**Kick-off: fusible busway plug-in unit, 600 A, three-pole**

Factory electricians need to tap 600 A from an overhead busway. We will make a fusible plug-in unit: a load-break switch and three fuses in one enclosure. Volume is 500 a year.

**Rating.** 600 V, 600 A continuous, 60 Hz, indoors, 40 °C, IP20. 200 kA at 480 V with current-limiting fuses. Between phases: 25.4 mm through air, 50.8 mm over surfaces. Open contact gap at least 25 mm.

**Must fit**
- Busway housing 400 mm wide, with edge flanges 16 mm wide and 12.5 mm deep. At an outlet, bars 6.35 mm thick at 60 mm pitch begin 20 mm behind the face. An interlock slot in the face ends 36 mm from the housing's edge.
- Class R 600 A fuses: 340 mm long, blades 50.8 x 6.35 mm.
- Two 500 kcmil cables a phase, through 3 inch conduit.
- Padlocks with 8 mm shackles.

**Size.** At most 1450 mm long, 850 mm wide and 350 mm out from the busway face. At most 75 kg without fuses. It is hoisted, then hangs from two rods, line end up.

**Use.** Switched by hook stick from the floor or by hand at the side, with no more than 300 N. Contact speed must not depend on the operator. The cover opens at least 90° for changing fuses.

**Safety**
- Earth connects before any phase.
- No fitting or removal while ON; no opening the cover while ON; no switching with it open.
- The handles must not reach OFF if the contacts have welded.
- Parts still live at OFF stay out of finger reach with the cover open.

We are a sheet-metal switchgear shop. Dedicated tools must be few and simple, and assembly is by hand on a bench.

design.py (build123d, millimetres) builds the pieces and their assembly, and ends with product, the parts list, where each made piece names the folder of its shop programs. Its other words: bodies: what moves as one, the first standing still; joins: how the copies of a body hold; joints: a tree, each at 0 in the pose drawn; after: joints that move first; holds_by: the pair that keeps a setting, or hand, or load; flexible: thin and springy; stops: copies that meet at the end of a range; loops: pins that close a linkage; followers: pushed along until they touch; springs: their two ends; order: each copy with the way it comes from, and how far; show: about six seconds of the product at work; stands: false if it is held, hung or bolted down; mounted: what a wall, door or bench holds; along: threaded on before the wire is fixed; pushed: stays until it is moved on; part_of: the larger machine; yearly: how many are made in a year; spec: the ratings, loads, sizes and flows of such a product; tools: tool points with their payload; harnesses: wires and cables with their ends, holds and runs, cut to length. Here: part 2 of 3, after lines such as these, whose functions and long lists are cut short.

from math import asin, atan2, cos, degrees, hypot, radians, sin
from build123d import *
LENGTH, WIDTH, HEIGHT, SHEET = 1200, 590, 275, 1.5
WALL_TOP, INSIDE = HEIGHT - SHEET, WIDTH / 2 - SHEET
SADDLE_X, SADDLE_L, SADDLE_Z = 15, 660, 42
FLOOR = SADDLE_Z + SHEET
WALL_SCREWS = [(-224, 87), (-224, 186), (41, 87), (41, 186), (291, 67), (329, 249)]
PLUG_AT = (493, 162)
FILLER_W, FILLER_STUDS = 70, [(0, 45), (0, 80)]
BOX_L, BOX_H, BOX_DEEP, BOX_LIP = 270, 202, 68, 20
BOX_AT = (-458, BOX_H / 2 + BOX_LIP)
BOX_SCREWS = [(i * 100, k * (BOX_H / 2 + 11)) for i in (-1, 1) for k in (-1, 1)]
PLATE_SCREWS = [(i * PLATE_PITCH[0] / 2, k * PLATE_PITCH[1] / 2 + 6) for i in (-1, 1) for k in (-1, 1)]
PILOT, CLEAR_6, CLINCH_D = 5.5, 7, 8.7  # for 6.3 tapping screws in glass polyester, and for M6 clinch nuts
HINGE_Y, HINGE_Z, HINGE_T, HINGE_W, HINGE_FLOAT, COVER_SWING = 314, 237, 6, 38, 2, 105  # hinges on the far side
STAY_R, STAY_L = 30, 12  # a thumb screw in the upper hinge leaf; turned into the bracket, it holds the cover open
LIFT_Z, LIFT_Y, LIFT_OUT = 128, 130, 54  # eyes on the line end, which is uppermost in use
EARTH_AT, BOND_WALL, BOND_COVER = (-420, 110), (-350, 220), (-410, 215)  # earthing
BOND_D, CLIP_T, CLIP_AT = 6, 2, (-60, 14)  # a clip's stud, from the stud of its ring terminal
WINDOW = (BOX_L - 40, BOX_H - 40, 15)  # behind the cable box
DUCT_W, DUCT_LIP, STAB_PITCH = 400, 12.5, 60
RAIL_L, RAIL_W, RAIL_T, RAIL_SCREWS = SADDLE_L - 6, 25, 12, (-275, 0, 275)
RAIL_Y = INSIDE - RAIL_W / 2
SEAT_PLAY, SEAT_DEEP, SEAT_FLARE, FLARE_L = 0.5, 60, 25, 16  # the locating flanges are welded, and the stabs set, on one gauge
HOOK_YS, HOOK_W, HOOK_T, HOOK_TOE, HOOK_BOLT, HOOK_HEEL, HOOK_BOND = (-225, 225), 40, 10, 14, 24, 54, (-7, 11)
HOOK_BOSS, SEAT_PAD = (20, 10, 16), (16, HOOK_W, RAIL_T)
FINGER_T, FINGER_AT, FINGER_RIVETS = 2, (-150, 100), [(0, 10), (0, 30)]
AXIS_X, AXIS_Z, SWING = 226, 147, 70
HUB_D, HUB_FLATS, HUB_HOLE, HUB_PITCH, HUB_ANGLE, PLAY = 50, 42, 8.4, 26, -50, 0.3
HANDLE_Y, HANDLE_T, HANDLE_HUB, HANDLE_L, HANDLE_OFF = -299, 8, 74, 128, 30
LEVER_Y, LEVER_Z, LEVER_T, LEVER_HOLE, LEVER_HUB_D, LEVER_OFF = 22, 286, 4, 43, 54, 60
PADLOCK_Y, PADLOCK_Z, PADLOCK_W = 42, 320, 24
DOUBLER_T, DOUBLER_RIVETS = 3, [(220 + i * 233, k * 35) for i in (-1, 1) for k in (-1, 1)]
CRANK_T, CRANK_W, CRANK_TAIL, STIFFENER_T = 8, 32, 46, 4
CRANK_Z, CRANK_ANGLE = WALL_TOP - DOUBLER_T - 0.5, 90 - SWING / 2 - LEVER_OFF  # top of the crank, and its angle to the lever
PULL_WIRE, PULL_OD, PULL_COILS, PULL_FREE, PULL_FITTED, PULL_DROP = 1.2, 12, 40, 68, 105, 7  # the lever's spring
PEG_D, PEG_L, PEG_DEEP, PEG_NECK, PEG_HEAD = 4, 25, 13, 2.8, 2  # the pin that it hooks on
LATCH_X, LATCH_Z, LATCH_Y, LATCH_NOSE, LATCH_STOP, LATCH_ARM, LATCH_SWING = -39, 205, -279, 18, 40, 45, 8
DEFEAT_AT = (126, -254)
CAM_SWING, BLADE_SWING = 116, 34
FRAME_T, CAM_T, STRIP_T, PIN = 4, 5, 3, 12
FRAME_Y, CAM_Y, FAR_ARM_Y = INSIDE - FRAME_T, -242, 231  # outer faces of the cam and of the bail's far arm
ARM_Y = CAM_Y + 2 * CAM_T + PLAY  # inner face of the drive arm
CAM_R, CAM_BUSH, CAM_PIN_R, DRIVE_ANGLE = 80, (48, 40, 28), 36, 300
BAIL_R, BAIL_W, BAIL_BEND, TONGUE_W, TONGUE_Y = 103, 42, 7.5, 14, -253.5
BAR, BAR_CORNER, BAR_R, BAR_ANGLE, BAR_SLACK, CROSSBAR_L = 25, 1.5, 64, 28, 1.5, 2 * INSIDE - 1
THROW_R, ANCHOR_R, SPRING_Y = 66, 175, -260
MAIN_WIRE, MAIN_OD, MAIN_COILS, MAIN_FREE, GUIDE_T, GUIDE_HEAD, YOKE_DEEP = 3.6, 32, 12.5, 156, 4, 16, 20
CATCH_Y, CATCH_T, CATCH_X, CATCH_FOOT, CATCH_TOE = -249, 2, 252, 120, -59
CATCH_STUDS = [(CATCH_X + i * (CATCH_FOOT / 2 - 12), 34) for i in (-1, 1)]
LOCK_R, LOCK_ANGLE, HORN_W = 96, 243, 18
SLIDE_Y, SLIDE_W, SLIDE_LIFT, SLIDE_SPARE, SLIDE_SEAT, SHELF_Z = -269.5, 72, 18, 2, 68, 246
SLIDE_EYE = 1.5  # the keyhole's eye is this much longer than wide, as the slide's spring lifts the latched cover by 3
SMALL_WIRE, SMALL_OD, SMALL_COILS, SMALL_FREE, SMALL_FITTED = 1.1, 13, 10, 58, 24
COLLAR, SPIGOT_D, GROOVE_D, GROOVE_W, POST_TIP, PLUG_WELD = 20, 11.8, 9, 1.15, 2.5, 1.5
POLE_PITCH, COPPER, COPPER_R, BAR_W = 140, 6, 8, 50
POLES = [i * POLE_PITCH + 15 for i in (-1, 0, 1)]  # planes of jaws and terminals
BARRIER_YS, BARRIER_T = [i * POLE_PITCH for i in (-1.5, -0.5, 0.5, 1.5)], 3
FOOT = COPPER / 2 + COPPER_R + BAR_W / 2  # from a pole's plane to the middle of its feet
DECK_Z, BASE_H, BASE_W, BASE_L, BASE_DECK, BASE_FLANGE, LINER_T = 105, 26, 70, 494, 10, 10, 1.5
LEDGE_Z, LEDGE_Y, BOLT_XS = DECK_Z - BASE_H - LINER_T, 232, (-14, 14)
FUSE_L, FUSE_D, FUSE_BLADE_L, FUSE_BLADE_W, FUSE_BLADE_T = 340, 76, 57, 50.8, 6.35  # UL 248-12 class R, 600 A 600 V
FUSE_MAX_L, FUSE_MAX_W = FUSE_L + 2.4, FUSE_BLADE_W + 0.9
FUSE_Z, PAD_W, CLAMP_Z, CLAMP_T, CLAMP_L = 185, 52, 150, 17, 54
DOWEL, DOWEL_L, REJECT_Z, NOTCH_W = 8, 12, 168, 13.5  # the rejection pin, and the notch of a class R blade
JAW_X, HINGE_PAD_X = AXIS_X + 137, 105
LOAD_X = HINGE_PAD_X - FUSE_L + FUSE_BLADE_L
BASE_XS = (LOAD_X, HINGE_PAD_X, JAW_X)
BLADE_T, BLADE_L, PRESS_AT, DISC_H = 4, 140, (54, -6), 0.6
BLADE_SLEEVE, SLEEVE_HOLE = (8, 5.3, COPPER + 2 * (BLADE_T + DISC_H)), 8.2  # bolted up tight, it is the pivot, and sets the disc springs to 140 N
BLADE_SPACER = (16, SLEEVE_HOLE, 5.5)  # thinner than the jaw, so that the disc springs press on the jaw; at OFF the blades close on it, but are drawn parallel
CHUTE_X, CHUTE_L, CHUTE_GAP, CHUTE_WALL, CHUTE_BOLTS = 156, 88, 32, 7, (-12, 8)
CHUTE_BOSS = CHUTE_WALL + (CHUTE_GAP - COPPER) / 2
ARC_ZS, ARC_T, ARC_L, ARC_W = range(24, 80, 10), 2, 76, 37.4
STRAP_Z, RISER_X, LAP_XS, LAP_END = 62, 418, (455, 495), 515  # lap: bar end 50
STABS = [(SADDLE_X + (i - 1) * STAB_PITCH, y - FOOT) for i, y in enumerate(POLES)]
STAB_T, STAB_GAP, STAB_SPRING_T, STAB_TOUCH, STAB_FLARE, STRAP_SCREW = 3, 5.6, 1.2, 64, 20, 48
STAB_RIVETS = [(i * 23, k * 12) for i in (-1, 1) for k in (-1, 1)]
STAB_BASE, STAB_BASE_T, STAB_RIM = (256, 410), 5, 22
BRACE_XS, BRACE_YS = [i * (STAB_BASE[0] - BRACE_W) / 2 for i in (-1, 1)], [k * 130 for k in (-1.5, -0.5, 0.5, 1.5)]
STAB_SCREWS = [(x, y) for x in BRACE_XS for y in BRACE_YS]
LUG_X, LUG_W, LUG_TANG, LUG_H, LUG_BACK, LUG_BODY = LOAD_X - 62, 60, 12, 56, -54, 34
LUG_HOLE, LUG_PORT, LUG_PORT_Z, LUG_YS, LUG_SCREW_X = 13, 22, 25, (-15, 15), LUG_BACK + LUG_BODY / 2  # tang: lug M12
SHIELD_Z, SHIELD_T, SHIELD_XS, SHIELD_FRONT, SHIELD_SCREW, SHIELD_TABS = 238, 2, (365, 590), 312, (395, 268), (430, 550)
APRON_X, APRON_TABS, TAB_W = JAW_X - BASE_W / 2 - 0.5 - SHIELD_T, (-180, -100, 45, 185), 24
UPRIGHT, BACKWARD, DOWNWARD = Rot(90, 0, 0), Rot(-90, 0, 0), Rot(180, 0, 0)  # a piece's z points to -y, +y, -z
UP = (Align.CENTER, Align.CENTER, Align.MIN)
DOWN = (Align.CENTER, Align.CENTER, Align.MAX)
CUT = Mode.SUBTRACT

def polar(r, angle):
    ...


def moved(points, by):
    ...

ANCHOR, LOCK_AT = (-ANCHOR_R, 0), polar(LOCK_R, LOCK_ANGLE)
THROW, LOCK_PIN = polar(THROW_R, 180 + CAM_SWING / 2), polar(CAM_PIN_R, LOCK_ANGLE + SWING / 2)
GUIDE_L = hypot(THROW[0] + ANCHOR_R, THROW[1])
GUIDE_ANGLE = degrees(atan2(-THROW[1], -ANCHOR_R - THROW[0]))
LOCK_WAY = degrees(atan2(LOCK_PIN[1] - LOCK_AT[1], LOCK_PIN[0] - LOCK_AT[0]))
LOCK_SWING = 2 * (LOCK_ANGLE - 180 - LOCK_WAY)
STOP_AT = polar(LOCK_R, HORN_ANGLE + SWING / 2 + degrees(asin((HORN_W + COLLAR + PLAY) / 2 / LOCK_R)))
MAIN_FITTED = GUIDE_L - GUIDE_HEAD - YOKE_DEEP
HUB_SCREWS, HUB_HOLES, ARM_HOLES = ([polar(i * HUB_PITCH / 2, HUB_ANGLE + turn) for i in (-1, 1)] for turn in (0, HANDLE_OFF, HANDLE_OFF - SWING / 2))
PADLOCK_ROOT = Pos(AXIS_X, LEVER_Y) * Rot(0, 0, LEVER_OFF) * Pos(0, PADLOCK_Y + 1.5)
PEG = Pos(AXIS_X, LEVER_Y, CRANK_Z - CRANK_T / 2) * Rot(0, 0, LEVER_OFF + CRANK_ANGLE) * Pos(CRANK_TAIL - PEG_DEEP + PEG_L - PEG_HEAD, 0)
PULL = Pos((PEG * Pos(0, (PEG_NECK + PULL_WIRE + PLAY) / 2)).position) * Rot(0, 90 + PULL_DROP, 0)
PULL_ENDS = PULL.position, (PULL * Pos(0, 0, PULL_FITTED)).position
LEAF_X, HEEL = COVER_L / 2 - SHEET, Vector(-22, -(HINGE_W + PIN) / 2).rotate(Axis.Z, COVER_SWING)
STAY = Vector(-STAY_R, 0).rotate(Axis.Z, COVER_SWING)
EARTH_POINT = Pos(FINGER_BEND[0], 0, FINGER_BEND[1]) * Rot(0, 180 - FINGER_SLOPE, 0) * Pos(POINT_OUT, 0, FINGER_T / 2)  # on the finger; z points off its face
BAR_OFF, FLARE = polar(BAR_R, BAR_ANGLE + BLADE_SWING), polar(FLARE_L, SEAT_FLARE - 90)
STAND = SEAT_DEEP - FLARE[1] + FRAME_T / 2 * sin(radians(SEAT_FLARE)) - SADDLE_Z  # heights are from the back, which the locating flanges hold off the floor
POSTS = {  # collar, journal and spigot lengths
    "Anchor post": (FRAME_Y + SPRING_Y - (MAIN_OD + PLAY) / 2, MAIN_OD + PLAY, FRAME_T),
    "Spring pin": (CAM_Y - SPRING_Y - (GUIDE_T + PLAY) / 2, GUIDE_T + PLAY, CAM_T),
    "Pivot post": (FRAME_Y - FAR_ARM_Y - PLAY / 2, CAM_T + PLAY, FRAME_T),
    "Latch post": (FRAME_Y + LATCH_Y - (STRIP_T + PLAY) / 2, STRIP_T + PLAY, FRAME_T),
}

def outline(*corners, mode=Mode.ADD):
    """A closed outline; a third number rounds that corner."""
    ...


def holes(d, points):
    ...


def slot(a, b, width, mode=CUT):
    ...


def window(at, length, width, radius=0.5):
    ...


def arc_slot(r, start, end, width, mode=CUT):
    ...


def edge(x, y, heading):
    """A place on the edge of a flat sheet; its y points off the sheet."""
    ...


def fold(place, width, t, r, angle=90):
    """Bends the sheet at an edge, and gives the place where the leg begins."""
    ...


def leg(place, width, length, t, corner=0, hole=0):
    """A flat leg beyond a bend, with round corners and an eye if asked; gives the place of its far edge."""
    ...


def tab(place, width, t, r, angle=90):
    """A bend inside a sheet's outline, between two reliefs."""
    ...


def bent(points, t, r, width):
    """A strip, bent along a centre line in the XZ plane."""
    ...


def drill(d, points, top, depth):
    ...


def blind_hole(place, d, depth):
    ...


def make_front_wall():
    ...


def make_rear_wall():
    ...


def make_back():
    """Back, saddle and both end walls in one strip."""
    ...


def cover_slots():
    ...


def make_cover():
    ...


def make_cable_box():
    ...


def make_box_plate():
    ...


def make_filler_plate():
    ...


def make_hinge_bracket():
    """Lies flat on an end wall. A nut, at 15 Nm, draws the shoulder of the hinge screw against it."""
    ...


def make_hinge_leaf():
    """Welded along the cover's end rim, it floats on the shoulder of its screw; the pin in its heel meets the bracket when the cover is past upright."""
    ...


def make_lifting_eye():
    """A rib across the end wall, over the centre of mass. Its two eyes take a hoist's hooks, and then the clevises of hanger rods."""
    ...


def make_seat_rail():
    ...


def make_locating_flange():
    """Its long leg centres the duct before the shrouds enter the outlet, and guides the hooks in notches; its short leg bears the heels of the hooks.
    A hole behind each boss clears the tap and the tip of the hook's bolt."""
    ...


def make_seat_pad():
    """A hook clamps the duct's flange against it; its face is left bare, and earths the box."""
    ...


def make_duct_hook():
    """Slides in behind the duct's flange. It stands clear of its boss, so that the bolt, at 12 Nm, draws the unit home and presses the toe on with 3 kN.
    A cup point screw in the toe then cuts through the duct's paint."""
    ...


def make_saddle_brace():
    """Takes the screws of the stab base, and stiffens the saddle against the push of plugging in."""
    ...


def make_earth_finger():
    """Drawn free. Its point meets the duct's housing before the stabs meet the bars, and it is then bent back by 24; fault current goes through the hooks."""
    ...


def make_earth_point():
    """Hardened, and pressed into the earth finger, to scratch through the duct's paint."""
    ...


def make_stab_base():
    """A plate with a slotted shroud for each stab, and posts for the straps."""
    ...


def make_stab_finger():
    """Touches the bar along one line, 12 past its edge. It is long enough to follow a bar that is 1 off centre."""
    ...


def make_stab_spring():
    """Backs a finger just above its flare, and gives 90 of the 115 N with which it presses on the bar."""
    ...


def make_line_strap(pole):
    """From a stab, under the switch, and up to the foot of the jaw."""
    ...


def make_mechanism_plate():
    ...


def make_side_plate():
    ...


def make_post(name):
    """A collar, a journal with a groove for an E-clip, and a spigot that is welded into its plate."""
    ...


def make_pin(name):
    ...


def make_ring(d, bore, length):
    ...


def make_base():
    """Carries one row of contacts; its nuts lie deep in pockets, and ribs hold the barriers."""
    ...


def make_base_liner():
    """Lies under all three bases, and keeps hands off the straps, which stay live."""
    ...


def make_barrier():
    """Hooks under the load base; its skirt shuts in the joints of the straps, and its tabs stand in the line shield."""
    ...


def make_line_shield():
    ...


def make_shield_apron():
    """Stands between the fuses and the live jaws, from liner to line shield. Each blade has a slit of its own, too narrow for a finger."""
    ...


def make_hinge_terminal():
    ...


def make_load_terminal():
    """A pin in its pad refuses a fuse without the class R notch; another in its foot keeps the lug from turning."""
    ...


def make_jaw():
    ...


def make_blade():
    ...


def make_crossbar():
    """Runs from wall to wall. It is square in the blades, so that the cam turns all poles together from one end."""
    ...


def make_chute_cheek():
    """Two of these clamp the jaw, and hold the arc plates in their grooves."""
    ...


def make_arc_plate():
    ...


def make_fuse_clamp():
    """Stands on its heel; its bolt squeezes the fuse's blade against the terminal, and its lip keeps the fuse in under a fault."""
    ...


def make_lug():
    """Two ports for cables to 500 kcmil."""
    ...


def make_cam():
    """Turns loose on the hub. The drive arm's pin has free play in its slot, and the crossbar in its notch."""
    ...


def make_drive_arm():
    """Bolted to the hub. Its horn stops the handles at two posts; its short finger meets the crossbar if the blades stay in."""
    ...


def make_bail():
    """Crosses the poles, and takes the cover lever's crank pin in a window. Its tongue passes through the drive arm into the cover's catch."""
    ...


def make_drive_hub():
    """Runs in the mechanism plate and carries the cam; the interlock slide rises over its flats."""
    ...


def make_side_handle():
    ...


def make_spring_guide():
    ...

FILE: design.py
def make_spring_yoke():
    """Swings on the anchor post and seats the main spring."""
    x, z = STRIP_T / 2 - YOKE_DEEP, (MAIN_OD - STRIP_T) / 2
    with BuildPart() as yoke:
        bent([(12, z), (x, z), (x, -z), (12, -z)], STRIP_T, STRIP_T, 36)
        drill(PIN, [(0, 0)], MAIN_OD / 2, MAIN_OD)
        with Locations((x, 0, 0)):
            Box(STRIP_T, 22.5, GUIDE_T + 0.4, mode=CUT)
    return yoke.part


def make_spring(outer, wire, length):
    """Drawn as the tube that its coils fill."""
    return make_ring(outer, outer - 2 * wire, length)


def make_lever_spring():
    """Its coils are drawn as the tube that they fill, and its loops end at its fitted length."""
    r = (PULL_OD - PULL_WIRE) / 2
    with BuildPart() as spring:
        with Locations((0, 0, 1.5 * r)):
            add(make_spring(PULL_OD, PULL_WIRE, PULL_FITTED - 3 * r))
        with Locations((0, 0, r), (0, 0, PULL_FITTED - r)):
            Torus(r, PULL_WIRE / 2, rotation=(90, 0, 0))
        Box(2 * PULL_OD, 2 * PULL_OD, PULL_FITTED, align=UP, mode=Mode.INTERSECT)
    return spring.part


def make_interlock_slide():
    """The cover holds it down. Risen, the neck of its keyhole locks the hub, and a padlock over its guide keeps it so."""
    half, top, seat, r = SLIDE_W / 2, WALL_TOP - STIFFENER_T - AXIS_Z, SLIDE_SEAT + SMALL_FITTED - AXIS_Z, (HUB_D - PLAY) / 2 + SLIDE_SPARE
    with BuildPart() as slide:
        with BuildSketch():
            side = [(4.5, seat - 45, 2), (4.5, seat), (half, seat, 4), (half, top - 18, 4), (12, top - 12), (12, top, 3)]
            outline(*side, *[(-x, *rest) for x, *rest in reversed(side)])
            outline(*[(BAR_OFF[0] + x, BAR_OFF[1] + z, 2) for x, z in ((10, -40), (10, 14), (-7, 23), (-20, -1), (-20, -24))], mode=CUT)
            holes(10, [(-half / 2, SHELF_Z - AXIS_Z - SLIDE_LIFT + 5)])
            slot((0, 0), (0, -SLIDE_EYE), 2 * r)
            with BuildSketch(mode=CUT):
                slot((0, 0), (0, SLIDE_SPARE - SLIDE_LIFT), 2 * r, Mode.ADD)
                Rectangle(HUB_FLATS + 1, 100, mode=Mode.INTERSECT)
        extrude(amount=STRIP_T / 2, both=True)
    return slide.part


def make_busway_lever():
    """As it stands at ON, with its toe behind the end of a slot in the duct's face, 23 inside the duct's edge."""
    way = LOCK_WAY + LOCK_SWING
    with BuildPart() as lever:
        with BuildSketch():
            Circle(13)
            outline((-10, 6), (-19, -30, 10), (-19, -46, 12), (9, -46, 3), (9, -35, 2), (-6, -35, 2), (-6, -20, 10), (10, -4))
            with Locations(Rot(0, 0, way)):
                Rectangle(76, 26, align=(Align.MIN, Align.CENTER))
            slot(polar(LOCK_R - CAM_PIN_R - 3, way), polar(LOCK_R, way), PIN + PLAY)
            holes(PIN, [(0, 0)])
        extrude(amount=CAM_T)
    return lever.part


def make_cover_latch():
    """Snaps over the end of the cover's slot, and takes a padlock. Its barb stands over its pivot, so that a pull does not open it."""
    lid, seat, arm = HEIGHT - LATCH_Z + 1.5, SHELF_Z - SMALL_FITTED - LATCH_Z, -LATCH_ARM
    nose = [(LATCH_NOSE + x, lid + z, *rest) for x, z, *rest in ((12, 0), (14, 4), (0, 55, 10.5), (-19, 4, 1), (-19, 0), (-12, 0), (-12, -14))]
    with BuildPart() as latch:
        with BuildSketch():
            outline((-18, -LATCH_STOP - 13, 8), (17, -LATCH_STOP - 13, 8), *nose,  # below the cover
                    (-12, seat, 5), (arm + 4, seat), (arm + 4, seat + 13, 2), (arm - 4, seat + 13, 2), (arm - 4, seat), (arm - 10, seat, 2), (arm - 10, seat - 14, 4), (-18, -10, 8))
            holes(PIN, [(0, 0)])
            holes(14, [(LATCH_NOSE - 1, lid + 16)])
            arc_slot(LATCH_STOP, -90 + degrees(PLAY / 2 / LATCH_STOP), LATCH_SWING - 90 - degrees(PLAY / 2 / LATCH_STOP), PIN)
        extrude(amount=STRIP_T / 2, both=True)
    return latch.part


# On the cover

def make_cover_lever():
    """A hook stick pulls one eye for ON and the other for OFF."""
    with BuildPart() as lever:
        with BuildSketch():
            Circle(33)
            outline((-160, 4, 8), (-26, -15), (40, -17), (144, 0), (144, 4), (188, 4), (188, 22, 4), (44, 2, 10), (PADLOCK_W / 2, 24), (PADLOCK_W / 2, PADLOCK_Y - 2 * LEVER_T),
                    (-30, PADLOCK_Y - 2 * LEVER_T, 10), (-156, 27, 8))
            holes(HUB_HOLE, HUB_SCREWS)
        extrude(amount=LEVER_T)
        leg(tab(edge(-112, 4, 270), 38, LEVER_T, LEVER_T), 38, 38, LEVER_T, corner=18, hole=22)
        leg(fold(edge(169, 4, 270), 38, LEVER_T, LEVER_T), 38, 38, LEVER_T, corner=18, hole=22)
        leg(fold(edge(0, PADLOCK_Y - 2 * LEVER_T, 90), PADLOCK_W, LEVER_T, LEVER_T), PADLOCK_W, PADLOCK_Z - LEVER_Z - 2 * LEVER_T + PADLOCK_W / 2, LEVER_T, corner=8, hole=10)
    return lever.part


def make_lever_hub():
    with BuildPart() as hub:
        Cylinder(LEVER_HUB_D / 2, LEVER_Z - HEIGHT, align=UP)
        Cylinder((LEVER_HOLE - PLAY) / 2, HEIGHT - CRANK_Z, align=DOWN)
        drill(HUB_HOLE, HUB_SCREWS, LEVER_Z - HEIGHT, LEVER_Z - CRANK_Z)
    return hub.part


def make_lever_crank():
    """A spring on its tail returns it to OFF, so that the pin finds the bail's window as the cover shuts."""
    pin, tail = polar(-BAIL_R, CRANK_ANGLE), Rot(0, 0, CRANK_ANGLE)
    with BuildPart() as crank:
        with BuildSketch():
            Circle(30)
            slot((0, 0), pin, CRANK_W, Mode.ADD)
            with Locations(tail):
                RectangleRounded(2 * CRANK_TAIL, 16, 3)
            holes(8, HUB_SCREWS)
            holes(PIN + 0.2, [pin])
        extrude(amount=-CRANK_T)
        blind_hole(tail * Pos(CRANK_TAIL, 0, -CRANK_T / 2) * Rot(0, 90, 0), PEG_D, PEG_DEEP)
    return crank.part


def make_cover_doubler():
    """Stiffens the cover under the lever; its tab rises through the cover, and takes a padlock at OFF. Two tabs below stop the crank, and a third holds its spring."""
    (left, near), (right, far), t = *moved(DOUBLER_RIVETS[:1], (-12, -12)), *moved(DOUBLER_RIVETS[-1:], (12, 12)), DOUBLER_T
    stop = (CRANK_W / 2 + 0.1 + (LEVER_Y - near) * sin(radians(SWING / 2))) / cos(radians(SWING / 2))
    x, y, z = PULL_ENDS[1] - (t + 1.5, 0, 0)
    with BuildPart() as doubler:
        with BuildSketch():  # below the cover
            outline((left, near, 8), (right, near, 8), (right, far, 8), (x + 30, far), (x + 22, y + 7, 5), (x + 2 * t, y + 7), (x + 2 * t, far, 3),
                    (AXIS_X + 40, far), (AXIS_X + 15, LEVER_Y + 39, 10), (AXIS_X - 28, LEVER_Y + 39), (AXIS_X - 35, LEVER_Y + 36), (AXIS_X - 40, far), (left, far, 8))
            holes(LEVER_HOLE, [(AXIS_X, LEVER_Y)])
            holes(4.2, DOUBLER_RIVETS)
        extrude(amount=t)
        leg(tab(PADLOCK_ROOT, PADLOCK_W, t, t), PADLOCK_W, PADLOCK_Z - WALL_TOP - t + PADLOCK_W / 2, t, corner=8, hole=10)
        for k in (-1, 1):
            leg(tab(edge(AXIS_X + k * (stop + 12), near + 2 * t, 270), 24, t, t, -90), 24, 10, t, corner=2)
        leg(fold(edge(x + 2 * t, y, 180), 14, t, t, -90), 14, WALL_TOP - 2 * t - z + 2, t, corner=4, hole=6)
    return doubler.part


def make_cover_stiffener():
    """Spreads the pull of latch and catch along the cover's front edge."""
    front, end = 2.5 - INSIDE, AXIS_X + CATCH_X + CATCH_FOOT / 2 + 4
    with BuildPart() as stiffener:
        with BuildSketch():
            outline((-60, front, 5), (end, front, 5), (end, CATCH_Y + 49, 5), (AXIS_X - 20, CATCH_Y + 49), (DEFEAT_AT[0], CATCH_Y + 15), (-60, front + 28, 5))
            cover_slots()
        extrude(amount=-STIFFENER_T)
    return stiffener.part


def make_cover_catch():
    """From 4 degrees off OFF the bail's tongue stands over its toe, so that the cover neither opens nor shuts.
    A screwdriver through the cover's slot springs its tail aside; it is drawn stiff."""
    top, end, r = WALL_TOP - STIFFENER_T - AXIS_Z - 5 * CATCH_T, CATCH_X + CATCH_FOOT / 2, 4 * CATCH_T
    with BuildPart() as catch:
        with BuildSketch():
            outline((-110, top + 8, 2), (-110, top - 2, 2), (CATCH_TOE, top - 2), (CATCH_TOE, 68, 3), (-20, 80, 40), (25, 80, 30), (65, 58, 15), (95, 58, 10),
                    (130, 95, 10), (end, 95, 4), (end, top), (end - CATCH_FOOT - 10, top), (end - CATCH_FOOT - 50, top + 8))
            arc_slot(BAIL_R + 1.5, 92 - SWING / 2, 150, CAM_T + 6)
        extrude(amount=CATCH_T)
        foot = fold(edge(CATCH_X, top, 90), CATCH_FOOT, CATCH_T, r, -90)
        leg(foot, CATCH_FOOT, 34, CATCH_T, corner=4)
        with Locations(*[foot * Pos(x - CATCH_X, y - r, 0) for x, y in CATCH_STUDS]):
            Cylinder(4.5, CATCH_T, align=UP, mode=CUT)
    return catch.part


# Bought parts

def make_fuse():
    """Drawn at the largest size that its standard allows."""
    body = FUSE_MAX_L - 2 * FUSE_BLADE_L
    with BuildPart() as fuse:
        Cylinder(FUSE_D / 2 - 2, body, rotation=(0, 90, 0))
        with GridLocations(body - 30, 0, 2, 1):
            Cylinder(FUSE_D / 2, 30, rotation=(0, 90, 0))
        Box(FUSE_MAX_L, FUSE_BLADE_T, FUSE_MAX_W)
        with BuildSketch(Plane.XZ):
            slot(((FUSE_BLADE_L - FUSE_L) / 2, REJECT_Z - FUSE_Z), ((FUSE_BLADE_L - FUSE_L) / 2, -FUSE_MAX_W), NOTCH_W, Mode.ADD)
        extrude(amount=FUSE_BLADE_T, both=True, mode=CUT)
    return fuse.part


def hexagon(across, high):
    with BuildSketch() as face:
        RegularPolygon(across / 2, 6, major_radius=False)
    extrude(face.sketch, high)


def make_bolt(d, length, across, head, flange=0, rim=0):
    with BuildPart() as bolt:
        Cylinder(d / 2, length, align=DOWN)
        chamfer(bolt.edges().group_by(Axis.Z)[0], 0.6)
        hexagon(across, head)
        if flange:
            Cylinder(flange / 2, rim, align=UP)
    return bolt.part


def make_nut(d, across, high, flange=0, rim=0):
    with BuildPart() as nut:
        hexagon(across, high)
        if flange:
            Cylinder(flange / 2, rim, align=UP)
        drill(d, [(0, 0)], high, high)
    return nut.part


def make_pan_screw(d, length, head, high):
    with BuildPart() as screw:
        Cylinder(head / 2, high, align=UP)
        fillet(screw.edges().group_by(Axis.Z)[-1], high / 2)
        for turn in (0, 90):
            with Locations((0, 0, high)):
                Box(head / 2, d / 6, high, rotation=(0, 0, turn), mode=CUT)
        Cylinder(d / 2, length, align=DOWN)
    return screw.part


def make_shoulder_screw():
    with BuildPart() as screw:
        Cylinder(5, 16, align=DOWN)
        Cylinder(PIN / 2, 12, align=UP)
        with Locations((0, 0, 12)):
            Cylinder(9, 9, align=UP)
        with BuildSketch(Plane.XY.offset(21)):
            RegularPolygon(3, 6, major_radius=False)
        extrude(amount=-5, mode=CUT)
    return screw.part


def make_thumb_screw():
    """Its head is knurled, but drawn smooth."""
    with BuildPart() as screw:
        Cylinder(3, STAY_L, align=DOWN)
        Cylinder(6, 8, align=UP)
        with Locations((0, 0, 8)):
            Cylinder(12, 5, align=UP)
    return screw.part


def make_set_screw(d, length, key):
    with BuildPart() as screw:
        Cylinder(d / 2, length, align=DOWN)
        with BuildSketch():
            RegularPolygon(key / 2, 6, major_radius=False)
        extrude(amount=-d / 2, mode=CUT)
    return screw.part


def make_rivet(d, grip):
    with BuildPart() as rivet:
        Cylinder(d / 2, grip, align=DOWN)
        with Locations(Pos(0, 0, 0), Pos(0, 0, -grip) * DOWNWARD):
            Cone(0.875 * d, 0.3 * d, 0.6 * d, align=UP)
    return rivet.part


def make_e_clip():
    with BuildPart() as clip:
        with BuildSketch():
            Circle(9.25)
            holes(GROOVE_D, [(0, 0)])
            outline((0, -3.8), (10, -4.5), (10, 4.5), (0, 3.8), mode=CUT)
        extrude(amount=1.1)
    return clip.part


def make_disc_spring():
    """Drawn at the height that its sleeve leaves it; free, it is 0.9 high."""
    with BuildPart() as disc:
        with BuildSketch(Plane.XZ):
            outline((8, 0), (8, 0.4), (4.1, DISC_H), (4.1, DISC_H - 0.4))
        revolve(axis=Axis.Z)
    return disc.part


def make_clinch_nut():
    with BuildPart() as nut:
        Cylinder(5.5, 4, align=UP)
        Cylinder(CLINCH_D / 2, 0.9, align=DOWN)
        drill(6, [(0, 0)], 4, 4.9)
    return nut.part


def make_dowel():
    with BuildPart() as dowel:
        Cylinder(DOWEL / 2, DOWEL_L, align=UP)
        chamfer(dowel.edges().filter_by(GeomType.CIRCLE), 0.8)
    return dowel.part


def make_spring_peg():
    with BuildPart() as peg:
        with Locations((0, 0, PEG_HEAD)):
            Cylinder(PEG_D / 2, PEG_L, align=DOWN)
        Torus((PEG_NECK + 1.6) / 2, 0.8, mode=CUT)
    return peg.part


def make_weld_stud():
    with BuildPart() as stud:
        Cylinder(3.75, 1, align=UP)
        Cylinder(3, 16, align=UP)
    return stud.part


def make_cable_clip():
    """Drawn closed, in one piece."""
    r = BOND_D / 2 + CLIP_T
    with BuildPart() as clip:
        with BuildSketch(Plane.YZ):
            Rectangle(CLIP_AT[1] + 8, CLIP_T, align=(Align.MIN, Align.MIN))
            with Locations((0, r)):
                Circle(r)
            holes(BOND_D, [(0, r)])
        extrude(amount=8, both=True)
        drill(8, [(0, CLIP_AT[1])], CLIP_T, CLIP_T)
    return clip.part


def make_edge_guard():
    """A strip that is pressed round the window's edge, drawn as a closed ring."""
    length, width, r = WINDOW
    with BuildPart() as guard:
        for z, reach in ((0, 6), (-SHEET, 0), (-2 * SHEET, 6)):
            with BuildSketch(Plane.XY.offset(z)):
                RectangleRounded(length + 2 * reach, width + 2 * reach, r + reach)
                window((0, 0), length - 4, width - 4, r - 2)
            extrude(amount=SHEET)
    return guard.part


def make_hole_plug():
    with BuildPart() as plug:
        with BuildSketch(Plane.XZ):
            outline((0, 0), (6.8, 0), (6.8, -9), (7.5, -9), (8.4, -3.8), (7.95, -SHEET), (7.95, 0), (10, 0), (10, 1.2), (0, 1.5))
        revolve(axis=Axis.Z)
    return plug.part


# Places

def front(x, y, z, turn=0):
    """Stands a flat piece upright with its z toward the viewer, turned in its own plane."""
    return Pos(x, y, z) * UPRIGHT * Rot(0, 0, turn)


def shaft(y, turn=0, at=(0, 0)):
    return front(AXIS_X + at[0], y, AXIS_Z + at[1], turn)


def world(at, y):
    return [AXIS_X + at[0], y, AXIS_Z + at[1]]


if __name__ == "__main__":
    cam_at, arm_at, lever_at = shaft(CAM_Y + CAM_T, CAM_SWING / 2), shaft(ARM_Y, SWING / 2), Pos(AXIS_X, LEVER_Y) * Rot(0, 0, LEVER_OFF)
    guide_at, yoke_at = shaft(SPRING_Y, GUIDE_ANGLE, THROW), shaft(SPRING_Y, GUIDE_ANGLE, ANCHOR)
    box_at = front(BOX_AT[0], -WIDTH / 2, BOX_AT[1])
    flanges = [Pos(SADDLE_X, 0, SADDLE_Z) * Rot(0, 0, turn) * Pos(DUCT_W / 2, 0, 0) for turn in (0, 180)]
    seats = [place * Pos(0, y) for place in flanges for y in HOOK_YS]
    hooks = [place * Pos(0, 0, -RAIL_T - DUCT_LIP) for place in seats]
    box_screws = [box_at * Pos(*at) for at in BOX_SCREWS] + [box_at * Pos(*at, BOX_DEEP) for at in PLATE_SCREWS]
    stabs = [Pos(x, y, STRAP_Z) for x, y in STABS]
    fingers = [place * Rot(0, 0, turn) for place in stabs for turn in (0, 180)]
    blade_bolts = [shaft(y, BLADE_SWING) * Pos(*at) for y in POLES for at in ((0, 0), PRESS_AT)]
    pack = COPPER / 2 + BLADE_T
    chutes = [shaft(y, 0, (CHUTE_X, 0)) for y in POLES]
    feet = [(x + bolt, y - FOOT) for x in BASE_XS for y in POLES for bolt in BOLT_XS]
    clamps = [Pos(x, y, CLAMP_Z) for y in POLES for x in (HINGE_PAD_X, LOAD_X)]
    lugs = [Pos(LUG_X, y - FOOT, DECK_Z + COPPER) for y in POLES] + [front(EARTH_AT[0], INSIDE, EARTH_AT[1])]
    laps = [Pos(x, y - FOOT, DECK_Z) for y in POLES for x in LAP_XS]
    shield_screws = [Pos(SHIELD_SCREW[0], k * SHIELD_SCREW[1], SHIELD_Z + SHIELD_T) for k in (-1, 1)]
    walls = [Pos(x, k * WIDTH / 2, z) * Rot(-90 * k, 0, 0) for k in (-1, 1) for x, z in WALL_SCREWS]
    ledges = [(x + dx, k * LEDGE_Y) for k in (1, -1) for x in BASE_XS for dx in BOLT_XS]
    across = Pos(0, HINGE_Y, HINGE_Z) * Rot(0, 90, 0) * Rot(0, 0, 90)
    brackets = [across * Pos(0, 0, k * (LENGTH + HINGE_T) / 2 - HINGE_T / 2) for k in (-1, 1)]
    hinges = [Pos(k * LEAF_X, HINGE_Y, HINGE_Z) * Rot(0, -90 * k, 0) * Rot(0, 0, -90 * k) for k in (-1, 1)]  # z points inward
    rings = [front(BOND_WALL[0], INSIDE, BOND_WALL[1]), Pos(*BOND_COVER, WALL_TOP) * DOWNWARD]
    posts = {
        "Anchor post": [Pos(*world(ANCHOR, -FRAME_Y)) * BACKWARD],
        "Spring pin": [shaft(CAM_Y, 0, THROW)],
        "Pivot post": [Pos(*world(LOCK_AT, -FRAME_Y)) * BACKWARD, shaft(FRAME_Y)],
        "Latch post": [Pos(LATCH_X, -FRAME_Y, z) * BACKWARD for z in (LATCH_Z, LATCH_Z - LATCH_STOP)],
    }
    studs = ([(Pos(*world(at, -INSIDE)) * BACKWARD, FRAME_T) for at in FILLER_STUDS]
             + [(Pos(AXIS_X + x, CATCH_Y + y, WALL_TOP - STIFFENER_T) * DOWNWARD, CATCH_T) for x, y in CATCH_STUDS]
             + [(place, 2) for place in rings] + [(place * Pos(*CLIP_AT), CLIP_T) for place in rings])  # each with the grip under its nut
    bolt_8, bolt_12 = make_bolt(8, 25, 13, 8.1, 18, 1.2), make_bolt(12, 35, 18, 10, 24, 2.5)
    nut_6, nut_12, small_spring = make_nut(6, 10, 6, 14.2, 1.1), make_nut(12, 18, 12, 26, 1.8), make_spring(SMALL_OD, SMALL_WIRE, SMALL_FITTED)

    def copies(piece, places):
        return [place * piece for place in places]

    assembly = Compound(children=[
        make_back(),  # Back-1
        front(0, -INSIDE, 0) * make_front_wall(),  # Front wall-1
        front(0, WIDTH / 2, 0) * make_rear_wall(),  # Rear wall-1
        *copies(make_locating_flange(), flanges),  # Locating flange
        *copies(make_hinge_bracket(), brackets),  # Hinge bracket
        Pos(LENGTH / 2, 0, LIFT_Z) * make_lifting_eye(),  # Lifting eye-1
        *copies(make_saddle_brace(), [Pos(STABS[1][0] + x, 0, SADDLE_Z) for x in BRACE_XS]),  # Saddle brace
        *copies(make_seat_rail(), [Pos(SADDLE_X, k * RAIL_Y, SADDLE_Z) for k in (-1, 1)]),  # Seat rail
        *copies(make_seat_pad(), [place * Pos(SEAT_PLAY - SEAT_PAD[0] / 2, 0) for place in seats]),  # Seat pad
        *copies(make_ring(*HOOK_BOSS), [place * Pos(HOOK_BOLT, 0, -FRAME_T - HOOK_BOSS[2]) for place in seats]),  # Hook boss
        *copies(make_duct_hook(), hooks),  # Duct hook
        *copies(make_bolt(10, 30, 15, 9.2, 22.3, 1.5), [place * Pos(HOOK_BOLT, 0, -HOOK_T) * DOWNWARD for place in hooks]),  # Hook bolt
        *copies(make_set_screw(6, 12, 3), [place * Pos(*HOOK_BOND, -12) * DOWNWARD for place in hooks]),  # Bonding screw
        Pos(*FINGER_AT, SADDLE_Z) * Rot(0, 0, 90) * make_earth_finger(),  # Earth finger-1
        Pos(*FINGER_AT, SADDLE_Z) * Rot(0, 0, 90) * EARTH_POINT * make_earth_point(),  # Earth point-1
        *copies(make_rivet(5, SHEET + FINGER_T), [Pos(*at, FLOOR) for at in moved(FINGER_RIVETS, FINGER_AT)]),  # Finger rivet
        front(PLUG_AT[0], -WIDTH / 2, PLUG_AT[1]) * make_hole_plug(),  # Hole plug-1
        box_at * make_edge_guard(),  # Edge guard-1
        box_at * Pos(0, 0, BOX_DEEP - SHEET) * make_cable_box(),  # Cable box-1
        box_at * Pos(0, 0, BOX_DEEP) * make_box_plate(),  # Box plate-1
        *copies(make_clinch_nut(), [place * DOWNWARD * Pos(0, 0, SHEET) for place in box_screws]),  # Clinch nut
        *copies(make_pan_screw(6, 8, 12, 4.6), [place * Pos(0, 0, SHEET) for place in box_screws]),  # Box screw
        *copies(make_pan_screw(6.3, 13, 12, 5.2), [Pos(SADDLE_X + x, k * RAIL_Y, FLOOR) for k in (-1, 1) for x in RAIL_SCREWS]),  # Rail screw
        *copies(make_bolt(6, 16, 10, 6.6, 14.2, 1.1), [Pos(*at, FLOOR + STAB_BASE_T) for at in moved(STAB_SCREWS, STABS[1])]),  # Brace screw
        Pos(*STABS[1], FLOOR + STAB_BASE_T) * make_stab_base(),  # Stab base-1
        stabs[0] * make_line_strap(0),  # Long strap-1
        stabs[1] * make_line_strap(1),  # Middle strap-1
        stabs[2] * make_line_strap(2),  # Short strap-1
        *copies(make_stab_finger(), fingers),  # Stab finger
        *copies(make_stab_spring(), fingers),  # Stab spring
        *copies(make_rivet(6, COPPER + STAB_T + STAB_SPRING_T), [place * Pos(*at, COPPER) for place in stabs for at in STAB_RIVETS]),  # Stab rivet
        *copies(make_pan_screw(6.3, 19, 12, 5.2), [place * Pos(i * STRAP_SCREW, 0, COPPER) for place in stabs for i in (-1, 1)]),  # Strap screw
        front(0, -FRAME_Y, 0) * make_mechanism_plate(),  # Mechanism plate-1
        front(0, INSIDE, 0) * make_side_plate(),  # Side plate-1
        *copies(make_pan_screw(8, 16, 16, 6), walls),  # Wall screw
        *copies(make_nut(8, 14, 6.5), [place * DOWNWARD * Pos(0, 0, SHEET + FRAME_T) for place in walls]),  # Weld nut
        Pos(0, 0, LEDGE_Z) * make_base_liner(),  # Base liner-1
        *copies(make_base(), [Pos(x, 0, DECK_Z - BASE_H) for x in BASE_XS]),  # Base
        *copies(bolt_8, [Pos(*at, DECK_Z - BASE_H + BASE_FLANGE) for at in ledges]),  # Base bolt
        *copies(bolt_8, [Pos(*at, DECK_Z + COPPER) for at in feet]),  # Base bolt
        *copies(make_nut(8, 13, 8, 17.9, 1.2), [Pos(*at, DECK_Z - BASE_DECK) * DOWNWARD for at in feet] + [Pos(*at, LEDGE_Z - FRAME_T) * DOWNWARD for at in ledges]),  # Base nut
        *copies(make_load_terminal(), [front(LOAD_X, y + COPPER / 2, AXIS_Z) for y in POLES]),  # Load terminal
        *copies(make_dowel(), [front(LOAD_X, y + COPPER / 2, REJECT_Z) for y in POLES]),  # Rejection pin
        *copies(make_dowel(), [place * Pos(LUG_SCREW_X, 0, -COPPER) for place in lugs[:3]]),  # Lug pin
        *copies(make_hinge_terminal(), [front(HINGE_PAD_X, y + COPPER / 2, AXIS_Z) for y in POLES]),  # Hinge terminal
        *copies(make_jaw(), [shaft(y + COPPER / 2) for y in POLES]),  # Jaw
        *copies(make_blade(), [shaft(y + dy, BLADE_SWING) for y in POLES for dy in (-COPPER / 2, pack)]),  # Blade
        *copies(make_ring(*BLADE_SPACER), [place * Pos(0, 0, -BLADE_SPACER[2] / 2) for place in blade_bolts[1::2]]),  # Blade spacer
        *copies(make_ring(*BLADE_SLEEVE), [place * Pos(0, 0, -pack - DISC_H) for place in blade_bolts]),  # Blade sleeve
        *copies(make_disc_spring(), [place * side * Pos(0, 0, pack) for side in (Pos(), DOWNWARD) for place in blade_bolts]),  # Disc spring
        *copies(make_bolt(5, 25, 8, 5.4, 11.8, 1), [place * Pos(0, 0, pack + DISC_H) for place in blade_bolts]),  # Blade bolt
        *copies(make_nut(5, 8, 5, 11.8, 1), [place * DOWNWARD * Pos(0, 0, pack + DISC_H) for place in blade_bolts]),  # Blade nut
        shaft(0, BAR_ANGLE + BLADE_SWING, BAR_OFF) * make_crossbar(),  # Crossbar-1
        *copies(make_chute_cheek(), [place * Rot(0, turn, 0) * Pos(0, 0, -CHUTE_GAP / 2 - CHUTE_WALL) for place in chutes for turn in (0, 180)]),  # Chute cheek
        *copies(make_arc_plate(), [Pos(AXIS_X + CHUTE_X, y, AXIS_Z + z) for y in POLES for z in ARC_ZS]),  # Arc plate
        *copies(make_bolt(6, 55, 10, 6.6, 14.2, 1.1), [place * Pos(0, z, COPPER / 2 + CHUTE_BOSS) for place in chutes for z in CHUTE_BOLTS]),  # Chute bolt
        *copies(nut_6, [place * Pos(0, z, -COPPER / 2 - CHUTE_BOSS) * DOWNWARD for place in chutes for z in CHUTE_BOLTS]),  # Chute nut
        *copies(make_fuse(), [Pos((HINGE_PAD_X + LOAD_X) / 2, y - (COPPER + FUSE_BLADE_T) / 2, FUSE_Z) for y in POLES]),  # Fuse
        *copies(make_fuse_clamp(), [place * Rot(0, 0, 180) * Pos(0, COPPER / 2) for place in clamps]),  # Fuse clamp
        *copies(make_bolt(10, 25, 16, 8.6, 20, 2.2), [place * Pos(0, COPPER / 2) * BACKWARD for place in clamps]),  # Clamp bolt
        *copies(make_lug(), lugs),  # Lug
        *copies(make_set_screw(20, 25, 10), [place * Pos(LUG_SCREW_X, y, LUG_H + 4) for place in lugs for y in LUG_YS]),  # Lug screw
        *copies(bolt_12, [place * Pos(0, 0, LUG_TANG) for place in lugs] + [place * Pos(0, 0, COPPER) for place in laps]),  # Terminal bolt
        *copies(nut_12, [place * Pos(0, 0, -grip) * DOWNWARD for place, grip in zip(lugs + laps, [COPPER] * 3 + [SHEET] + [COPPER] * 6)]),  # Terminal nut
        *copies(make_barrier(), [front(0, y + BARRIER_T / 2, 0) for y in BARRIER_YS]),  # Barrier
        Plane.YZ.offset(APRON_X).location * make_shield_apron(),  # Shield apron-1
        Pos(0, 0, SHIELD_Z) * make_line_shield(),  # Line shield-1
        *copies(make_ring(12, 4.3, 1), shield_screws),  # Shield washer
        *copies(make_pan_screw(4, 8, 8, 3.1), [place * Pos(0, 0, 1) for place in shield_screws]),  # Shield screw
        cam_at * make_cam(),  # Cam-1
        cam_at * make_ring(*CAM_BUSH),  # Cam bush-1
        arm_at * make_drive_arm(),  # Drive arm-1
        shaft(FAR_ARM_Y, SWING / 2) * make_bail(),  # Bail-1
        *copies(make_pin("Cam pin"), [arm_at * Pos(*polar(CAM_PIN_R, DRIVE_ANGLE), PLUG_WELD), arm_at * Pos(*polar(CAM_PIN_R, LOCK_ANGLE), CAM_T - PLUG_WELD) * DOWNWARD]),  # Cam pin
        Pos(*world(STOP_AT, -INSIDE)) * BACKWARD * make_pin("Stop pin"),  # Stop pin-1
        *copies(make_post("Anchor post"), posts["Anchor post"]),  # Anchor post
        *copies(make_post("Spring pin"), posts["Spring pin"]),  # Spring pin
        *copies(make_post("Pivot post"), posts["Pivot post"]),  # Pivot post
        *copies(make_post("Latch post"), posts["Latch post"]),  # Latch post
        *copies(make_e_clip(), [place * Pos(0, 0, sum(POSTS[name][:2])) * Rot(0, 0, -90) for name in posts for place in posts[name]]),  # E-clip
        shaft(ARM_Y - CAM_T) * make_drive_hub(),  # Drive hub-1
        shaft(HANDLE_Y, HANDLE_OFF) * make_side_handle(),  # Side handle-1
        *copies(make_bolt(8, 90, 13, 5.3), [shaft(HANDLE_Y - HANDLE_T) * Pos(*at) for at in HUB_HOLES]),  # Handle bolt
        *copies(make_nut(8, 13, 9.2), [arm_at * Pos(*at) * DOWNWARD for at in ARM_HOLES]),  # Handle nut
        shaft(-INSIDE) * make_filler_plate(),  # Filler plate-1
        guide_at * make_spring_guide(),  # Spring guide-1
        yoke_at * make_spring_yoke(),  # Spring yoke-1
        guide_at * Pos(GUIDE_HEAD, 0) * Rot(0, 90, 0) * make_spring(MAIN_OD, MAIN_WIRE, MAIN_FITTED),  # Main spring-1
        shaft(SLIDE_Y) * make_interlock_slide(),  # Interlock slide-1
        *copies(small_spring, [Pos(AXIS_X, SLIDE_Y, SLIDE_SEAT), Pos(LATCH_X - LATCH_ARM, LATCH_Y, SHELF_Z - SMALL_FITTED)]),  # Return spring
        shaft(CAM_T - FAR_ARM_Y, -LOCK_SWING, LOCK_AT) * make_busway_lever(),  # Busway lever-1
        front(LATCH_X, LATCH_Y, LATCH_Z) * make_cover_latch(),  # Cover latch-1
        Pos(0, 0, WALL_TOP) * make_cover(),  # Cover-1
        *copies(make_hinge_leaf(), [across * Pos(0, 0, k * (LEAF_X - HINGE_T / 2) - HINGE_T / 2) for k in (-1, 1)]),  # Hinge leaf
        *copies(make_pin("Heel pin"), [Pos(0, HEEL.X, HEEL.Y) * place for place in hinges]),  # Heel pin
        *copies(make_shoulder_screw(), [place * Pos(0, 0, LEAF_X - LENGTH / 2 - HINGE_T) * DOWNWARD for place in hinges]),  # Hinge screw
        *copies(make_nut(10, 16, 8.4), [place * Pos(0, 0, LEAF_X - LENGTH / 2) for place in hinges]),  # Hinge nut
        Pos(0, STAY.X, STAY.Y) * hinges[1] * Pos(0, 0, HINGE_T - 0.5 - STAY_L) * DOWNWARD * make_thumb_screw(),  # Stay screw-1
        Pos(0, 0, WALL_TOP) * make_cover_stiffener(),  # Cover stiffener-1
        Pos(0, 0, WALL_TOP - DOUBLER_T) * make_cover_doubler(),  # Cover doubler-1
        *copies(make_rivet(4, SHEET + DOUBLER_T), [Pos(*at, HEIGHT) for at in DOUBLER_RIVETS]),  # Doubler rivet
        lever_at * Pos(0, 0, LEVER_Z) * make_cover_lever(),  # Cover lever-1
        lever_at * Pos(0, 0, HEIGHT) * make_lever_hub(),  # Lever hub-1
        PULL * make_lever_spring(),  # Lever spring-1
        PEG * Rot(0, 90, 0) * make_spring_peg(),  # Spring peg-1
        lever_at * Pos(0, 0, CRANK_Z) * make_lever_crank(),  # Lever crank-1
        lever_at * Pos(*polar(-BAIL_R, CRANK_ANGLE), CRANK_Z) * DOWNWARD * make_pin("Crank pin"),  # Crank pin-1
        *copies(make_bolt(8, 30, 13, 5.3), [lever_at * Pos(*at, LEVER_Z + LEVER_T) for at in HUB_SCREWS]),  # Lever bolt
        shaft(CATCH_Y) * make_cover_catch(),  # Cover catch-1
        *copies(make_weld_stud(), [place for place, _ in studs]),  # Weld stud
        *copies(nut_6, [place * Pos(0, 0, grip) for place, grip in studs]),  # Stud nut
        *copies(make_cable_clip(), [place * Pos(CLIP_AT[0], 0) for place in rings]),  # Cable clip
    ]).move(Pos(0, 0, STAND))


def each(name, last, first=1, step=1):
    return [f"{name}-{n}" for n in range(first, last + 1, step)]


def put(names, way=None, travel=0, **more):
    return {"put": [names] if isinstance(names, str) else names, **({"from": way, "travel": travel} if way else {}), **more}


def made(material, finish, *names, **more):
    return {name: {"folder": name.lower().replace(" ", "_"), "material": material, "finish": finish, **more} for name in names}


def threaded(name, d, pitch, start, end, grams, male=True, finish="zinc steel"):
    return {"bought": name, "material": "steel", "finish": finish, "grams": grams, "threads": [{"male": male, "d": d, "pitch": pitch, "from": [0, 0, start], "to": [0, 0, end]}]}


def pairs(firsts, seconds, join):
    """Joins each of the first copies to one of the second, which share them evenly."""
    return [[name, seconds[n * len(seconds) // len(firsts)], join] for n, name in enumerate(firsts)]


def spot(x, y, z):
    """A point of the unit as it stands on the floor."""
    return [x, y, z + STAND]


def on_shaft(at, y):
    return spot(*world(at, y))


X, Y, Z, NX, NY, NZ = [1, 0, 0], [0, 1, 0], [0, 0, 1], [-1, 0, 0], [0, -1, 0], [0, 0, -1]
GREY, RED, STRAPS = "#b6b8a3 paint", "#6e1c16 plastic", ["Long strap-1", "Middle strap-1", "Short strap-1"]
SHAFT, GUIDE_WAY = on_shaft((0, 0), CAM_Y), [cos(radians(GUIDE_ANGLE)), 0, sin(radians(GUIDE_ANGLE))]
GUIDE_IN = GUIDE_L - ANCHOR_R + THROW_R


def on_guide(distance):
    return on_shaft(moved([polar(distance, GUIDE_ANGLE)], THROW)[0], SPRING_Y)

def strap_steps(n):
    return [{"group": f"stab {n}", "steps": [put(STRAPS[n - 1]), put(each("Stab finger", 2 * n, 2 * n - 1), NZ, 20), put(f"Stab spring-{2 * n - 1}", X, 40),
                                             put(f"Stab spring-{2 * n}", NX, 40), put(each("Stab rivet", 4 * n, 4 * n - 3), Z, 20)]}, put(f"@stab {n}", Z, 300)]


def chute_steps(n):
    return [{"group": f"chute {n}", "steps": [put(f"Chute cheek-{2 * n - 1}"), put(each("Arc plate", 6 * n, 6 * n - 5), NY, 30), put(f"Chute cheek-{2 * n}", NY, 30)]}, put(f"@chute {n}", X, 190)]


product = {
    "name": "Fusible busway plug-in unit, 600 A, 600 V",
    "yearly": 500,
    "pieces": {
        **made("steel DC01", GREY, "Back", "Front wall", "Rear wall", "Cover", "Cable box", "Box plate", "Filler plate"),
        **made("mild steel S235", GREY, "Locating flange", "Hook boss", "Seat pad", "Saddle brace", "Hinge bracket", "Hinge leaf", "Heel pin", "Lifting eye"),
        **made("structural steel S355", GREY, "Cover stiffener"),
        **made("structural steel S355", "zinc steel", "Duct hook", "Mechanism plate", "Side plate", "Cam", "Drive arm", "Bail", "Interlock slide", "Cover doubler", "Cover lever"),
        **made("mild steel S235", "zinc steel", "Drive hub", "Spring guide", "Spring yoke", "Busway lever", "Lever hub", "Lever crank", "Cam bush",
               "Cam pin", "Stop pin", "Crank pin", "Blade spacer", "Blade sleeve", *POSTS),
        **made("mild steel S235", "#6a6556 paint", "Side handle"),
        **made("mild steel S235", "blackened steel", "Cover latch"),
        **made("copper ETP", "silver", "Stab finger", "Jaw", "Blade", "Hinge terminal", "Load terminal"),
        **made("copper ETP", "#c8702e epoxy", "Long strap", "Middle strap", "Short strap"),
        **made("aluminium 6101-T6", "tin", "Lug", "Fuse clamp"),
        **made("copper CuCr1Zr", "tin", "Earth finger"),
        **made("stainless spring steel 301", "stainless steel", "Stab spring", "Cover catch"),
        **made("spring steel", "blackened steel", "Main spring", "Return spring", "Lever spring"),
        **made("spring steel", "zinc steel", "Earth point"),
        **made("steel DC01", "zinc steel", "Arc plate"),
        **made("BMC", RED, "Base", "Stab base"),
        **made("BMC", "#8d8f8c plastic", "Chute cheek"),
        **made("GPO-3 laminate", RED, "Seat rail", "Barrier"),
        **made("G10 laminate", "#d8d2b0 plastic", "Crossbar"),
        **made("vulcanised fibre", "#55585a plastic", "Base liner"),
        **made("PC V0", "clear", "Line shield", "Shield apron"),
        "Fuse": {"bought": "class RK1 cartridge fuse 600 A 600 V, 200 kA, 75 W, 340 long", "material": "glass melamine", "finish": "#d9cfae plastic", "grams": 2100},
        "Hook bolt": threaded("serrated hex flange bolt M10 x 30, class 8.8, zinc plated", 10, 1.5, -3, -30, 32),
        "Hinge screw": threaded("shoulder screw ISO 7379 12 x 12, M10, with locking patch", 10, 1.5, -3, -16, 34, finish="blackened steel"),
        "Stay screw": threaded("knurled thumb screw M6 x 12, head 24, zinc plated, with locking patch", 6, 1, 0, -12, 27),
        "Bonding screw": threaded("cup point set screw ISO 4029 M6 x 12, 45H, zinc plated", 6, 1, 0, -12, 1.8),
        "Blade bolt": threaded("hex flange bolt M5 x 25, class 8.8, zinc plated, DIN 6921", 5, 0.8, -9, -25, 6),
        "Blade nut": threaded("serrated flange nut M5, class 8, zinc plated, DIN 6923", 5, 0.8, 0, 5, 2.1, False),
        "Brace screw": threaded("hex flange bolt M6 x 16, class 8.8, zinc plated, DIN 6921", 6, 1, -2, -16, 7),
        "Chute bolt": threaded("hex flange bolt M6 x 55, class 8.8, zinc plated, DIN 6921", 6, 1, -37, -55, 15),
        "Base bolt": threaded("hex flange bolt M8 x 25, class 8.8, zinc plated, DIN 6921", 8, 1.25, -2.5, -25, 19),
        "Clamp bolt": threaded("hex bolt M10 x 25 with captive conical spring washer, DIN 6900-5", 10, 1.5, 0, -25, 32),
        "Terminal bolt": threaded("hex bolt M12 x 35 with captive conical spring washer, DIN 6900-5", 12, 1.75, 0, -35, 56),
        "Wall screw": threaded("pan head screw ISO 7045 M8 x 16, zinc plated, with locking patch", 8, 1.25, 0, -16, 12),
        "Lever bolt": threaded("hex bolt ISO 4017 M8 x 30, class 8.8, zinc plated, with locking patch", 8, 1.25, 0, -30, 16),
        "Weld nut": {**threaded("hexagon weld nut M8, DIN 929", 8, 1.25, 0, 6.5, 6, False), "material": "mild steel S235"},
        "Stud nut": threaded("serrated flange nut M6, class 8, zinc plated, DIN 6923", 6, 1, 0, 6, 3.5, False),
        "Chute nut": threaded("flange nut M6, smooth, class 8, zinc plated, DIN 6923", 6, 1, 0, 6, 3.5, False),
        "Base nut": threaded("serrated flange nut M8, class 8, zinc plated, DIN 6923", 8, 1.25, 0, 8, 8, False),
        "Terminal nut": threaded("flange nut M12, smooth, class 8, zinc plated, DIN 6923", 12, 1.75, 0, 12, 22, False),
        "Weld stud": {**threaded("weld stud M6 x 16, ISO 13918 PT, steel 4.8, copper plated", 6, 1, 2, 16, 3, finish="copper plated steel"), "material": "mild steel S235"},
        "Disc spring": {"bought": "disc spring DIN 2093 C, 16 x 8.2 x 0.4, 154 N", "material": "spring steel", "finish": "phosphated, dark grey", "grams": 0.47, "flexible": True},
        "Spring peg": {"bought": "grooved pin with gorge DIN 1469 C, 4 x 25", "material": "mild steel", "finish": "zinc steel", "grams": 2.4},
        "Shield washer": {"bought": "large washer ISO7093 M4, 12 x 1, zinc steel", "material": "mild steel", "finish": "zinc steel", "grams": 0.8},
        "Cable clip": {"bought": "nylon P-clip for 6 mm cable, 16 wide, hole 8", "material": "pa66", "finish": "black plastic", "grams": 1.5},
        "Edge guard": {"bought": "edge trim, U section for 1.5 mm sheet, 760 long", "material": "rubber EPDM", "finish": "black rubber", "grams": 24},
        "Hole plug": {"bought": "hole plug 16 mm, flat head 20, panel 0.8 to 3.2", "material": "pa66", "finish": "black plastic", "grams": 1},
        **{name: {"bought": size} for name, size in {
            "Rail screw": "TAPPING 6.3x13", "Strap screw": "TAPPING 6.3x19", "Shield screw": "ISO7045 M4x8",
            "Box screw": "ISO7045 M6x8", "Clinch nut": "CLINCH M6", "Handle bolt": "ISO4017 M8x90", "Handle nut": "ISO7040 M8", "Hinge nut": "ISO4032 M10",
            "Lug screw": "ISO4026 M20x25", "E-clip": "DIN6799 9", "Rejection pin": "ISO2338 8x12", "Lug pin": "ISO2338 8x12",
            "Finger rivet": "RIVET 5x3.5", "Stab rivet": "RIVET 6x10.2", "Doubler rivet": "RIVET 4x4.5"}.items()},
    },
    "bodies": {
        "box": ["Back-1"],
        "handle": ["Drive hub-1", "Side handle-1", "Drive arm-1", "Bail-1", *each("Cam pin", 2), *each("Handle bolt", 2), *each("Handle nut", 2)],
        "cam": ["Cam-1", "Cam bush-1", "Spring pin-1", "E-clip-2"],
        "blades": ["Crossbar-1", *each("Blade", 6), *each("Blade spacer", 3), *each("Blade sleeve", 6), *each("Disc spring", 12), *each("Blade bolt", 6), *each("Blade nut", 6)],
        "yoke": ["Spring yoke-1"],
        "guide": ["Spring guide-1"],
        "slide": ["Interlock slide-1"],
        "lock": ["Busway lever-1"],
        "latch": ["Cover latch-1"],
        "cover": ["Cover-1", "Cover doubler-1", "Cover stiffener-1", "Cover catch-1", "Lever spring-1", "Cable clip-2", "Stay screw-1", *each("Hinge leaf", 2), *each("Heel pin", 2), *each("Doubler rivet", 4),
                  *[f"{name}-{n}" for name in ("Weld stud", "Stud nut") for n in (3, 4, 6, 8)]],
        "lever": ["Cover lever-1", "Lever hub-1", "Lever crank-1", "Crank pin-1", "Spring peg-1", *each("Lever bolt", 2)],
    },
